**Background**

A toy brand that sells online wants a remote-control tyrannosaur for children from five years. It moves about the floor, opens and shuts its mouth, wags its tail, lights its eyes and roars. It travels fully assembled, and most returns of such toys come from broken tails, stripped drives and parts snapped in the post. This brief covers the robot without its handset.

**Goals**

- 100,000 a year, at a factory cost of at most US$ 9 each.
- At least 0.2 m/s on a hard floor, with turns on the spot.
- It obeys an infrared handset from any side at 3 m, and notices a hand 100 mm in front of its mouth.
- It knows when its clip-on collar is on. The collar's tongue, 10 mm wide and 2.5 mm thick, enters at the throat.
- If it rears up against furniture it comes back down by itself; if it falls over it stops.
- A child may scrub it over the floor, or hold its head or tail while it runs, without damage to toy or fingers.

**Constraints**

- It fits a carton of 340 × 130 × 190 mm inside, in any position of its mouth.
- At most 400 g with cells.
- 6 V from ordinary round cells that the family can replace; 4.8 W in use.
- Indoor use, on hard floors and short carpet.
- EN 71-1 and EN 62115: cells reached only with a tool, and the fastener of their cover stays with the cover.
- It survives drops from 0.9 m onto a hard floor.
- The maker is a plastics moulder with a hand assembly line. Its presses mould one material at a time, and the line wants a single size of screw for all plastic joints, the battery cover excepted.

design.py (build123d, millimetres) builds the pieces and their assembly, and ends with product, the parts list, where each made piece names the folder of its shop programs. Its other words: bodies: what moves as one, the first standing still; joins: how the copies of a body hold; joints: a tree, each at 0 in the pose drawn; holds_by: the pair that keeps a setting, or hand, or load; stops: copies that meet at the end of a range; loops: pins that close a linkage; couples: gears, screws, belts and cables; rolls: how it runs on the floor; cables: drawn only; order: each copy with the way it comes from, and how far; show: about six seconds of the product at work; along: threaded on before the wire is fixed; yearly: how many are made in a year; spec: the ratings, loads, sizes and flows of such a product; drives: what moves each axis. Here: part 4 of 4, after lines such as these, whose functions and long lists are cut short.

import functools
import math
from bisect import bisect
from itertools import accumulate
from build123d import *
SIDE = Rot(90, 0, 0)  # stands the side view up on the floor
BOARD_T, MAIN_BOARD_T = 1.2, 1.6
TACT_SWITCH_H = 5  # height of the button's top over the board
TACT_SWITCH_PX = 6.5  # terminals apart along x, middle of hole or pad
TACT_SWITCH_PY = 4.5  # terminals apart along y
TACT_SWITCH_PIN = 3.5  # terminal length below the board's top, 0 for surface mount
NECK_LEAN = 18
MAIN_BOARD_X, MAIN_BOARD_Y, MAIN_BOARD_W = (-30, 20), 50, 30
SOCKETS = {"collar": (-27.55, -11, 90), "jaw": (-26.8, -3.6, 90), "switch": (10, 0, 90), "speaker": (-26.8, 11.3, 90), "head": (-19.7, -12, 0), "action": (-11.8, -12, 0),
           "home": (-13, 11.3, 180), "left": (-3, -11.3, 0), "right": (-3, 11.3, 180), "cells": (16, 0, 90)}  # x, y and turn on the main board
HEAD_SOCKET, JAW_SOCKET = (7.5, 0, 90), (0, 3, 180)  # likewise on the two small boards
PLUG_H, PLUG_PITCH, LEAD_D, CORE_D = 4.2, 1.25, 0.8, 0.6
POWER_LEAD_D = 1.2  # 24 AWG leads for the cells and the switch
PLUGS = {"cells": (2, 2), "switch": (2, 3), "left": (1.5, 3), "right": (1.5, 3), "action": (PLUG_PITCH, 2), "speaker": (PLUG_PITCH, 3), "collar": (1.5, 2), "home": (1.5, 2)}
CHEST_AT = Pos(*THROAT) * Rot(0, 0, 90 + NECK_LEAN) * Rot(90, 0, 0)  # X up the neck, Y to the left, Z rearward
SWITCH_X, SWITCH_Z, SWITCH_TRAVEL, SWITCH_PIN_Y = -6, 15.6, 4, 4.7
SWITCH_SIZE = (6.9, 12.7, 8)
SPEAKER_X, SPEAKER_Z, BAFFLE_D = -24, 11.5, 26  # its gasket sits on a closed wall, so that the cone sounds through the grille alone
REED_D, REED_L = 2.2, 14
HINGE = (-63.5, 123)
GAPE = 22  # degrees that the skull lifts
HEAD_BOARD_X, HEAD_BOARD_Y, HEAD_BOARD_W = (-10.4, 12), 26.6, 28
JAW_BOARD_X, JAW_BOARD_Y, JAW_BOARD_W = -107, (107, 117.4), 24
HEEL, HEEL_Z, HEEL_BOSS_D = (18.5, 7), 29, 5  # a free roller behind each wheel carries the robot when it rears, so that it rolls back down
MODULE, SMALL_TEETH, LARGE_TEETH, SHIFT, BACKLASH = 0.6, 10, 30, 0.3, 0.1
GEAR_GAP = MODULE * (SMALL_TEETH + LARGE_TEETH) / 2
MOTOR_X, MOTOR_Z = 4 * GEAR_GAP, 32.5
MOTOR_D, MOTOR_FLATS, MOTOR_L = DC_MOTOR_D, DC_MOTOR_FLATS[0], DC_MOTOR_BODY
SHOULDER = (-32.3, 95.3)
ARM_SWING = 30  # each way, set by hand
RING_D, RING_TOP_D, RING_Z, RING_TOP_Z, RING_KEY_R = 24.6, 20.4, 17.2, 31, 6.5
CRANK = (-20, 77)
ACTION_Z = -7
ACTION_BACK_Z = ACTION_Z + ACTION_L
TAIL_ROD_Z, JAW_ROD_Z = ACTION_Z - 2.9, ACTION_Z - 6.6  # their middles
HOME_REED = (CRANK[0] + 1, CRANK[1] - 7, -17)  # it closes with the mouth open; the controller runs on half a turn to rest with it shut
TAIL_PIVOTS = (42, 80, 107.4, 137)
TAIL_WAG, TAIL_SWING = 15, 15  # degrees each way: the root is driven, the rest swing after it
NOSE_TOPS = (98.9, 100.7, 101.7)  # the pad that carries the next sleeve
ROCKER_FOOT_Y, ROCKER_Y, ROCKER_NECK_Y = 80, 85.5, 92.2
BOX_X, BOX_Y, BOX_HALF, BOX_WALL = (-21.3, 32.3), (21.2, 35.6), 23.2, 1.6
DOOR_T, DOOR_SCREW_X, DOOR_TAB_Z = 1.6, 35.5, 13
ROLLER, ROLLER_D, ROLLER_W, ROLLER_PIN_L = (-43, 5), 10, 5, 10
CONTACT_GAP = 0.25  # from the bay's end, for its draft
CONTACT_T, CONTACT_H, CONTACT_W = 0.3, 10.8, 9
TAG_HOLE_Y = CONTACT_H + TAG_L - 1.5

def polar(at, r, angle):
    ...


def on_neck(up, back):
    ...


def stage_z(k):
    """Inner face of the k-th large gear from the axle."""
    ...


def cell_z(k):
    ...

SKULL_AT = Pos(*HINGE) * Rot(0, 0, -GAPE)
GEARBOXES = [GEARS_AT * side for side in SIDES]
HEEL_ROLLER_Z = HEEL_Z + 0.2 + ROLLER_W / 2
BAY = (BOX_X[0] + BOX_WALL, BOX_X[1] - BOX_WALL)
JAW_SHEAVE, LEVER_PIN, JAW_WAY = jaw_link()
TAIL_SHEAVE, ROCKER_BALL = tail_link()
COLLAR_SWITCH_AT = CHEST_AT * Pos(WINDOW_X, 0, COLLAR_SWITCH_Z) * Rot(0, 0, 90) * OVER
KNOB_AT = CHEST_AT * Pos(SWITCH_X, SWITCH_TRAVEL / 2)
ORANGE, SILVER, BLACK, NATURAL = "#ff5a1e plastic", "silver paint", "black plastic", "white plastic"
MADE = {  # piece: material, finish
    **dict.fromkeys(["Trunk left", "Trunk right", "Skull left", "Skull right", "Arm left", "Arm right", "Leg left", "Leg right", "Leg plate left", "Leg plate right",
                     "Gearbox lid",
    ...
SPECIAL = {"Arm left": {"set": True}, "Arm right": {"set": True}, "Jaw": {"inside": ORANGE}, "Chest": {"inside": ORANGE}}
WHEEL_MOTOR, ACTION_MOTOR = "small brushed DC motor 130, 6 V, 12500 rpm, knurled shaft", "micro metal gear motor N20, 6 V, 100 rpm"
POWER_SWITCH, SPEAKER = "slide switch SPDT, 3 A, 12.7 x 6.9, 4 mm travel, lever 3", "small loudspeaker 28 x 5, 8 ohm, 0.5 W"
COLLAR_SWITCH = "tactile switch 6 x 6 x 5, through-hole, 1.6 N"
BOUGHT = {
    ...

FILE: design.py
    "Wheel motor": {"bought": WHEEL_MOTOR, "finish": "zinc steel", "material": "steel", "grams": 16.6},
    "Wheel motor shaft": {"bought": WHEEL_MOTOR, "finish": "steel", "material": "steel", "grams": 0.27},
    "Action motor": {"bought": ACTION_MOTOR, "finish": "zinc steel", "material": "steel", "grams": 8.5},
    "Action shaft": {"bought": ACTION_MOTOR, "finish": "steel", "material": "steel", "grams": 1.5},
    "Power switch": {"bought": POWER_SWITCH, "finish": "zinc steel", "material": "steel", "grams": 1.2},
    "Switch lever": {"bought": POWER_SWITCH, "finish": BLACK, "material": "PA6", "grams": 0.1},
    "Speaker basket": {"bought": SPEAKER, "finish": "zinc steel", "material": "zinc steel", "grams": 5.2},
    "Speaker cone": {"bought": SPEAKER, "finish": "black", "material": "paper or polyester film", "grams": 0.16, "flexible": True},
    "Speaker gasket": {"bought": SPEAKER, "finish": "grey", "material": "grey board", "grams": 0.08},
    "Speaker terminals": {"bought": SPEAKER, "finish": "green", "material": "epoxy board with solder pads", "grams": 0.03},
    "Collar switch": {"bought": COLLAR_SWITCH, "finish": BLACK, "material": "pa6", "grams": 0.25},
    "Collar button": {"bought": COLLAR_SWITCH, "finish": "grey plastic", "material": "pom", "grams": 0.034},
    "Reed switch": {"bought": "reed switch 2.2 x 14, normally open, 0.5 A", "finish": "clear", "material": "glass",
                    "grams": 0.15},  # drawn without its wire ends
}

LEFT, RIGHT, UP, DOWN, FRONT, REAR = [0, -1, 0], [0, 1, 0], [0, 0, 1], [0, 0, -1], [-1, 0, 0], [1, 0, 0]
HANDS = (("left", 1, LEFT, RIGHT), ("right", 2, RIGHT, LEFT))  # side, number of its copies, outward, inward
GEAR_RATIO = LARGE_TEETH / SMALL_TEETH
TAIL = ("Tail root", "Tail middle", "Tail end", "Tail tip")
SPRUNG_PLATES = ("Terminal contact-1", "Bridge contact-1", "Bridge contact-3", "Bridge contact-2")  # at the cells' minus poles
TAIL_PINS = ("Long tail pin", "Middle tail pin", "Short tail pin")


def spot(x, y, z=0.0, frame=Location()):
    """A point of the side view, or of a frame in it, as the product stands."""
    return [round(v, 3) for v in (SIDE * frame * Pos(x, y, z)).position]


def copies(piece, side, each):
    """The copies on one side, where there are so many each side."""
    return [f"{piece}-{(side - 1) * each + k + 1}" for k in range(each)]


def hinge(name, on, at, axis=LEFT, **more):
    return {"name": name, "type": "hinge", "on": on, "moves": name, "at": at, "axis": axis, **more}


def put(what, way=None, travel=40, **more):
    return {"put": [what] if isinstance(what, str) else what, **({"from": way, "travel": travel} if way else {}), **more}


def group(name, *steps):
    return {"group": name, "steps": list(steps)}


def gear_train(side, n):
    """From the wheel to the motor: body, its gear."""
    low, high = copies("Nylon gear", n, 2)
    return [(f"{side} wheel", f"Axle gear-{n}"), (f"{side} low gear", low), (f"{side} middle gear", f"Acetal gear-{n}"), (f"{side} high gear", high),
            (f"{side} rotor", f"Pinion-{n}")]


def flank_steps(side, n, out, inward):
    """One half of the trunk with its leg and its arm."""
    _, low, middle, high, _ = [gear for _, gear in gear_train(side, n)]
    return [group(f"{side} axle", put(f"Axle-{n}"), put(f"Axle gear-{n}", inward)),
            group(f"{side} motor", put([f"Wheel motor-{n}", f"Wheel motor shaft-{n}"]), put(f"Pinion-{n}", out)),
            group(f"{side} wheel", put(f"Wheel hub-{n}"), put(f"Tyre-{n}", out)),
            group(f"{side} shell", put(f"Leg {side}-1"), put([f"Toes-{n}", f"Spur-{n}"], inward, 50)),
            group(f"{side} leg", put(f"Leg plate {side}-1"), put(copies("Gear pin", n, 3), out),
                  *[put(what, out) for what in (f"@{side} motor", f"@{side} axle", low, middle, high, f"Gearbox lid-{n}")],
                  *[put(what, out) for what in (copies("Lid screw", n, 3), f"Roller-{n + 1}", f"Heel pin-{n}", f"Wheel clutch-{n}", f"@{side} wheel")],
                  put(f"@{side} shell", out, 50), put(copies("Shell screw", n, 3), inward)),
            group(f"{side} arm", put(f"Hand-{n}"), put(f"Arm {side}-1", out)),
            group(f"{side} flank", put(f"Trunk {side}-1"), put(f"@{side} leg", out), put(copies("Hip screw", n, 2), inward), put(f"Shoulder ring-{n}", out),
                  put(f"@{side} arm", out),
                  *[put(f"{piece}-{n}", inward) for piece in ("Friction ring", "Arm washer", "Arm screw")], *[put("Reed switch-1", inward)] * (side == "right"))]


def cable(d, colour, points):
    """points: (x, y, z) as the product stands, on the trunk, or (body, point)."""
    points = [p if isinstance(p[0], str) else ("trunk", p) for p in points]
    run = [Vector(at) for _, at in points]
    ways = [((b - a).normalized() if a != b else b - a) + ((c - b).normalized() if b != c else c - b) for a, b, c in zip([run[0], *run], run, [*run[1:], run[-1]])]
    return {"d": d, "finish": f"{colour} plastic", "through": [[on, list(at), [round(v, 3) for v in way.normalized()]] for (on, at), way in zip(points, ways)]}


def plug(name, pin=0.0):
    """Where a lead's plug stands on the main board."""
    x, y, turn = SOCKETS[name]
    return [(*polar((x, y), pin, turn), MAIN_BOARD_Y + MAIN_BOARD_T + rise) for rise in (0, PLUG_H)]

def leads(name, plus, minus, d=LEAD_D):
    pitch, ways = PLUGS[name]
    return [cable(d, colour, [*plug(name, s * pitch * (ways - 1) / 2), *way]) for colour, s, way in (("red", -1, plus), ("black", 1, minus))]


def in_neck(up, back, z):
    return spot(*on_neck(up, back), z)


def in_chest(x, y, z):
    return spot(x, y, z, CHEST_AT)


def motor_tab(n, s, z):
    return spot(MOTOR_X, s * 0.33 * MOTOR_D, MOTOR_Z - MOTOR_L - z, GEARBOXES[n - 1])


TAG_AT = (BAY[1] - CONTACT_GAP - CONTACT_T, BOX_Y[0] + DOOR_T + 0.3 + TAG_HOLE_Y)
BEHIND_CHEST, OVER_SKULL = spot(*polar((0, 0), 1, NECK_LEAN)), spot(*polar((0, 0), 1, 90 - GAPE))

product = {
    "name": "Remote-control toy tyrannosaur",  # the robot alone, without its collar, ball and handset
    "yearly": 100000,
    "pieces": {**{name: {"folder": name.lower().replace(" ", "_"), "material": material, "finish": finish, **SPECIAL.get(name, {})}
                  for name, (material, finish) in MADE.items()}, **BOUGHT},
    "bodies": {
        "trunk": ["Trunk left-1", "Trunk right-1"],
        "skull": ["Skull left-1", "Skull right-1", "Lever pin-1", "Forehead cap-1", "Head board-1", "Touch spring-1",
                  *[f"{piece}-{n}" for piece in ("Skull screw", "Eye ring", "Pupil") for n in (1, 2)]],
        "crank": ["Crank-1", "Action shaft-1", "Magnet-1"], "jaw rod": ["Jaw rod-1"], "tail rod": ["Tail rod-1"],
        "tail root": ["Tail root-1", "Tail rocker-1", "Tail screw-1"],
        **{piece.lower(): [f"{piece}-1", f"{pin}-1"] for piece, pin in zip(TAIL[1:], TAIL_PINS)},
        **{f"{side} arm": [f"Arm {side}-1", f"Hand-{n}", f"Arm washer-{n}", f"Friction ring-{n}", f"Arm screw-{n}"] for side, n, *_ in HANDS},
        **{name: [gear, *with_it] for side, n, *_ in HANDS
           for (name, gear), with_it in zip(gear_train(side, n), ([f"{piece}-{n}" for piece in ("Axle", "Wheel clutch", "Wheel hub", "Tyre")], [], [], [],
                                                                  [f"Wheel motor shaft-{n}"]))},
        **{f"{side} heel roller": [f"Roller-{n + 1}"] for side, n, *_ in HANDS},
        "roller": ["Roller-1"], "switch": ["Switch knob-1", "Switch lever-1"], "collar button": ["Collar button-1"],
    },
    "joins": [
        *[[a, b, "press"] for a, b in [("Crank-1", "Action shaft-1"), ("Magnet-1", "Crank-1"), ("Lever pin-1", "Skull left-1"), ("Lever pin-1", "Skull right-1"),
                                       ("Roller pin-1", "Battery box-1"), *[(f"{pin}-1", f"{piece}-1") for piece, pin in zip(TAIL[1:], TAIL_PINS)]]],
        *[[a, b, "press"] for side, n, *_ in HANDS for a, b in [
            (f"Axle-{n}", f"Axle gear-{n}"), (f"Axle-{n}", f"Wheel clutch-{n}"), (f"Pinion-{n}", f"Wheel motor shaft-{n}"), (f"Hinge cap-{n}", "Hinge pin-1"),
            *[(pin, f"Leg plate {side}-1") for pin in (*copies("Gear pin", n, 3), f"Heel pin-{n}")]]],
        *[[a, b, "glue"] for side, n, *_ in HANDS for a, b in [(f"Eye ring-{n}", f"Skull {side}-1"), (f"Pupil-{n}", f"Eye ring-{n}")]],
        ["Reed switch-1", "Trunk right-1", "glue"], ["Touch spring-1", "Head board-1", "solder"],
        *[[f"Arm {side}-1", f"Hand-{n}", "stake"] for side, n, *_ in HANDS], *[[f"Cell spring-{n}", plate, "solder"] for n, plate in enumerate(SPRUNG_PLATES, 1)],
        *[[f"Tyre-{n}", f"Wheel hub-{n}", "press"] for n in (1, 2)],  # stretched over the rim's bead
        ["Door insert-1", "Battery box-1", "press"],  # melted in
    ],
    "joints": [
        *[hinge(name, "trunk", spot(k * GEAR_GAP, 0, stage_z(min(k, 3)), GEARBOXES[n - 1])) for side, n, *_ in HANDS for k, (name, _) in enumerate(gear_train(side, n))],
        hinge("roller", "trunk", spot(*ROLLER)), *[hinge(f"{side} heel roller", "trunk", spot(*HEEL, (3 - 2 * n) * HEEL_ROLLER_Z)) for side, n, *_ in HANDS],
        hinge("crank", "trunk", spot(*CRANK, ACTION_Z)),
        hinge("jaw rod", "crank", spot(*JAW_SHEAVE, JAW_ROD_Z)), hinge("tail rod", "crank", spot(*TAIL_SHEAVE, TAIL_ROD_Z)),
        hinge("skull", "trunk", spot(*HINGE), range=[0, GAPE]),
        hinge("tail root", "trunk", spot(TAIL_PIVOTS[0], ROCKER_Y), UP, range=[-TAIL_WAG, TAIL_WAG]),
        *[hinge(piece.lower(), before.lower(), spot(x, y), UP, range=[-TAIL_SWING, TAIL_SWING])
          for before, piece, x, y in zip(TAIL, TAIL[1:], TAIL_PIVOTS[1:], NOSE_TOPS)],
        *[hinge(f"{side} arm", "trunk", spot(*SHOULDER, (3 - 2 * n) * RING_Z), range=[-ARM_SWING, ARM_SWING], holds_by=[f"Friction ring-{n}", f"Trunk {side}-1"])
          for side, n, *_ in HANDS],
        {"name": "switch", "type": "slide", "on": "trunk", "moves": "switch", "at": spot(0, 0, SWITCH_Z - SWITCH_SIZE[2], KNOB_AT), "axis": RIGHT,
         "range": [0, SWITCH_TRAVEL], "holds_by": ["Switch lever-1", "Power switch-1"]},
        {"name": "collar button", "type": "slide", "on": "trunk", "moves": "collar button", "at": spot(0, 0, TACT_SWITCH_H, COLLAR_SWITCH_AT), "axis": BEHIND_CHEST,
         "range": [0, 0.25]},
    ],
    "stops": [*[{"joint": f"{side} arm", "at": s * ARM_SWING, "between": [f"Arm {side}-1", f"Shoulder ring-{n}"]} for side, n, *_ in HANDS for s in (-1, 1)],
              *[{"joint": piece.lower(), "at": s * TAIL_SWING, "between": [f"{piece}-1", f"{before}-1"]} for before, piece in zip(TAIL, TAIL[1:]) for s in (-1, 1)],
              *[{"joint": "switch", "at": at, "between": ["Switch lever-1", "Power switch-1"]} for at in (0, SWITCH_TRAVEL)]],
    "loops": [{"between": ["jaw rod", "skull"], "at": spot(*LEVER_PIN), "axis": LEFT},
              {"between": ["tail rod", "tail root"], "type": "slot", "at": spot(*ROCKER_BALL, TAIL_ROD_Z), "axis": UP, "along": LEFT}],
    "couples": [{"follows": name, "drive": before, "ratio": -GEAR_RATIO, "between": [gear, gear_before]}
                for side, n, *_ in HANDS for train in [gear_train(side, n)] for (before, gear_before), (name, gear) in zip(train, train[1:])],
    "rolls": {"along": FRONT, "wheels": [["left wheel", "Tyre-1"], ["right wheel", "Tyre-2"], ["roller", "Roller-1"]]},
    # The 130 motors give 0.7 mN m, and 2.1 at the driver's current limit; four moulded stages pass two thirds of it
    "drives": [*[{"joint": f"{side} wheel", "by": [f"Wheel motor-{n}", f"Wheel motor shaft-{n}"], "rated": 0.037, "peak": 0.11, "speed": 900} for side, n, *_ in HANDS],
               {"joint": "crank", "by": ["Action motor-1", "Action shaft-1"], "rated": 0.03, "peak": 0.12, "speed": 600}],
    # Rail 6 V, 0.8 A running and 2 A with all three motors starting: four AAA cells, through "cells", a resettable fuse, a MOSFET against reversed cells
    #   and the power switch on "switch", which also stops the drives. A suppressor diode takes what the motors make when the toy is pushed.
    #   Wheel motors: the two bridges of a DRV8847, limited to 0.6 A each, on "left" and "right". The controller reads their shunts, and stops a held wheel within a second.
    #   Action motor, 0.5 A at stall: a MOSFET, on "action", cut when the crank does not come home. Speaker, 0.26 A: a transistor, on "speaker".
    # Rail 3.3 V, 0.1 A: a regulator on the main board, behind a diode and a capacitor of its own, for the controller and the tilt switch there.
    #   The collar's switch and the crank's reed switch: inputs, on "collar" and "home".
    #   Eye lamps, touch sensor and the handset's receiver, which looks up all round: six cores, on "head". Infrared lamps and their echo's receiver: five cores, on "jaw".
    # Each lead ends in a keyed plug at the boards, which fits no socket with other pins, and is soldered elsewhere; the plugs are not drawn
    # All ten are plugged into the main board while the trunk is open. The leads of the right flank, the chest and the jaw have spare length for that,
    #   which is laid in loops as they go on; the finished jaw hangs on its lead meanwhile. The head board is plugged before the skull's right half goes on.
    "cables": [
        *leads("cells", *[[(19.5, s * 1, 59.6), (23.2, s * 1, 55.8), (23.2, s * 1, 49), (22.2, s * 1, 42.5), (23.5, s * 4, 38.4), (27, s * 11, 37.8),
                           (TAG_AT[0], s * cell_z(3), TAG_AT[1])] for s in (-1, 1)], POWER_LEAD_D),
        *leads("switch", *[[(6, -s, 59.6), (-8, -s, 59.3), (-22, -s, 59.5), in_chest(-23, y, 25), in_chest(-10.5, y, 23.4), in_chest(SWITCH_X, y, SWITCH_Z + 3.2)]
                           for s, y in ((1, SWITCH_PIN_Y), (-1, 0))], POWER_LEAD_D),
        *leads("speaker", *[[(-24, 7 + x / 2, 58.5), (-11, 6 + x / 2, 58.5), (-8.3, 6 + x / 2, 61.2), (-11, 6 + x / 2, 63.9), (-25, 7 + x / 2, 63.7),
                             in_chest(SPEAKER_X + x - 1.5, -10.8, 20), in_chest(SPEAKER_X + x, -10.1, SPEAKER_Z + 3.9)] for x in (-1.35, 1.35)]),
        *leads("collar", *[[(-24, -7 - s / 2, 58.5), (-8, -6 - s / 2, 57.5), (-4.5, -6 - s / 2, 60.2), (-8, -6 - s / 2, 62), (-15, -6 - s / 2, 60), (-23, -7 - s / 2, 61.5),
                            in_neck(-18, 29.5, 8 + s * 0.5), in_neck(0, 23.5, 10 + s * 0.5), in_neck(10 + s * 2, 17.5, 8.5 + s * 0.5),
                            spot(TACT_SWITCH_PX / 2, s * TACT_SWITCH_PY / 2, -TACT_SWITCH_PIN, COLLAR_SWITCH_AT)] for s in (1, -1)]),
        *leads("home", *[[(-10, 10, 60 + s / 2), (-2, 1.5, 68 + s / 2), (8, -2.6, 70.5 + s / 2), (29, -2.6, 70.5 + s / 2), (32, 0, 70.5 + s / 2), (29, 2.6, 70.5 + s / 2),
                          (6, 2.6, 70.5 + s / 2), (-2, 8, 66.5 + s / 2), *via, spot(HOME_REED[0] + s * 9.3, HOME_REED[1] - 3.5, HOME_REED[2] + 0.5),
                          spot(HOME_REED[0] + s * REED_L / 2, *HOME_REED[1:])] for s, via in ((-1, [(-11, 15, 63.5), (-23, 16, 63.5)]), (1, [(-6, 14, 64.5)]))]),
        *leads("action", *[[*via, spot(CRANK[0] + s * 4.5, CRANK[1] - 7, ACTION_BACK_Z - 0.2), spot(CRANK[0] + s * 4, CRANK[1] - 0.9, ACTION_BACK_Z + 1.5)]
                           for s, via in ((-1, [(-20.5, -13.5, 60.5)]), (1, [(-11, -14, 63)]))]),
        *leads("left", [(-1, -7, 62), (3, -3.3, 65.7), motor_tab(1, 1, 3)], [(0, -6.5, 60), (6, -3.2, 62.5), (16, -2.6, 63.5), motor_tab(1, -1, 3)]),
        *leads("right", *[[(-0.5, 7, 60.5 + s / 2), (6, 2, 62 + s / 2), (24, 0, 62 + s / 2), (40, 0, 61.5 + s / 2), (43, 0, 64.3 + s / 2), (40, 0, 67 + s / 2), *via,
                           motor_tab(2, s, 3)] for s, via in ((-1, [(24, 0, 67.6), (12, 1, 67.6)]), (1, [(25, 1.2, 65.8)]))]),
        *[cable(CORE_D, colour, [*plug("jaw", k * PLUG_PITCH),
                                 *[in_neck(up, back, z - k * CORE_D) for up, back, z in ((-27, 25.5, 3), (-18, 27, 2.5), (0, 23.5, 0.5), (9, 21.6, 0), (17, 20, 0), (28, 11, 0))],
                                 *[spot(x, y, -k * CORE_D) for x, y in ((-74, 116.1), (-84, 115.8), (-96, 116), (-98.6, 113.6), (-96, 111.2), (-81, 111.2), (-78.4, 108.6),
                                                                        (-81, 106), (-94, 106), (-99, 108.8))],
                                 *[spot(JAW_BOARD_X + out, JAW_BOARD_Y[0] + JAW_SOCKET[1], -k * PLUG_PITCH) for out in (PLUG_H, 0)]])
          for k, colour in enumerate(("yellow", "blue", "white", "black", "red"), -2)],
        *[cable(CORE_D, colour, [*plug("head", k * PLUG_PITCH), *[in_neck(up, back, z + k * CORE_D) for up, back, z in ((-28, 29.5, 7), (-18, 30.5, 5), (0, 27, 6.5),
                                                                                                                        (17, 20.8, 7.5), (32, 19.5, 4.5), (41, 19, 4))],
                                 *[("skull", spot(x, y, z + k * pitch, SKULL_AT)) for x, y, z, pitch in
                                   ((3.5, 14, 2, CORE_D), (HEAD_SOCKET[0], HEAD_BOARD_Y - PLUG_H, 0, PLUG_PITCH), (HEAD_SOCKET[0], HEAD_BOARD_Y, 0, PLUG_PITCH))]])
          for n, colour in enumerate(("red", "black", "white", "orange", "green", "blue")) for k in [n - 2.5]],
    ],
    "order": [
        *flank_steps(*HANDS[0]), *flank_steps(*HANDS[1]),
        group("chest", put("Chest-1"), put(["Collar switch-1", "Collar button-1"], BEHIND_CHEST),
              put([f"Speaker {part}-1" for part in ("basket", "cone", "gasket", "terminals")], BEHIND_CHEST), put("Switch knob-1", BEHIND_CHEST),
              put(["Power switch-1", "Switch lever-1"], BEHIND_CHEST),
              put("Chest clamp-1", BEHIND_CHEST), put(copies("Clamp screw", 1, 3), BEHIND_CHEST)),
        *[group(f"contact {n}", put(plate), put(f"Cell spring-{n}", FRONT if n % 2 else REAR)) for n, plate in enumerate(SPRUNG_PLATES, 1)],
        group("battery box", put("Battery box-1"), *[put(what, DOWN) for what in ("Door insert-1", "Terminal contact-2", *[f"@contact {n}" for n in range(1, 5)])],
              put("Roller-1", DOWN), put("Roller pin-1", LEFT)),
        group("jaw", put("Jaw-1"), put("Jaw board-1", UP), put("Mouth floor-1", UP), put(copies("Jaw screw", 1, 2), DOWN)),
        group("crank", put("Crank-1"), put("Magnet-1", RIGHT)),
        put("@left flank"), put(["Action motor-1", "Action shaft-1"], RIGHT), put("Motor bracket-1", RIGHT), put(copies("Bracket screw", 1, 2), RIGHT),
        *[put(what, RIGHT, 60) for what in ("Tail rocker-1", "Tail rod-1", "@crank", "Jaw rod-1", "Main board-1")],
        put("@chest", path=[[0, 1.95, 0], [-60 * v for v in BEHIND_CHEST]]),
        put("@battery box", RIGHT, 60), put("@right flank", RIGHT, 60), put(copies("Trunk screw", 1, 3), RIGHT, 60), put(copies("Box screw", 1, 2), DOWN),
        group("head board", put("Head board-1"), put("Touch spring-1", OVER_SKULL), put("Forehead cap-1", OVER_SKULL)),
        group("left skull", put("Skull left-1"), put("Eye ring-1", LEFT), put("Pupil-1", LEFT), put("Lever pin-1", RIGHT), put("@head board", RIGHT)),
        group("right skull", put("Skull right-1"), put("Eye ring-2", RIGHT), put("Pupil-2", RIGHT)),
        put("@left skull", LEFT, 60), put("@right skull", RIGHT, 60), put(copies("Skull screw", 1, 2), RIGHT),
        put("@jaw", path=[[-3, 0, 0], [-1.5, 0, -5], [-8, 0, -8], [-50, 0, 0]]), put("Hinge pin-1", LEFT, 80), put("Hinge cap-1", LEFT), put("Hinge cap-2", RIGHT),
        put("Tail root-1", REAR, 50), put("Tail screw-1", UP),
        *[step for piece, pin in zip(TAIL[1:], TAIL_PINS) for step in (put(f"{piece}-1", REAR), put(f"{pin}-1", UP))],
        put(copies("Cell", 1, 4), DOWN), put("Screw retainer-1", DOWN), put("Battery door-1", path=[[2.5, 0, 0], [40, 0, -5]]), put("Door screw-1", DOWN),
    ],
    "show": [{"move": {"switch": SWITCH_TRAVEL, "left arm": -20, "right arm": -20}, "seconds": 0.5}, {"move": {"switch": 0}, "seconds": 0.2},
             {"light": True, "seconds": 0.3},
             {"move": {"roll": 260, "crank": 720}, "seconds": 2.6, "steady": True},
             {"move": {"crank": 810, "tail middle": 8, "tail end": 8, "tail tip": 8}, "seconds": 0.4},
             {"move": {"crank": 990, "tail middle": -8, "tail end": -8, "tail tip": -8}, "seconds": 0.7},
             {"move": {"roll": 100, "crank": 1440, "tail middle": 0, "tail end": 0, "tail tip": 0}, "seconds": 1.6}],
    "spec": {"size": [305, 110, 166], "grams": 362, "volts": 6, "watts": 4.8},
}
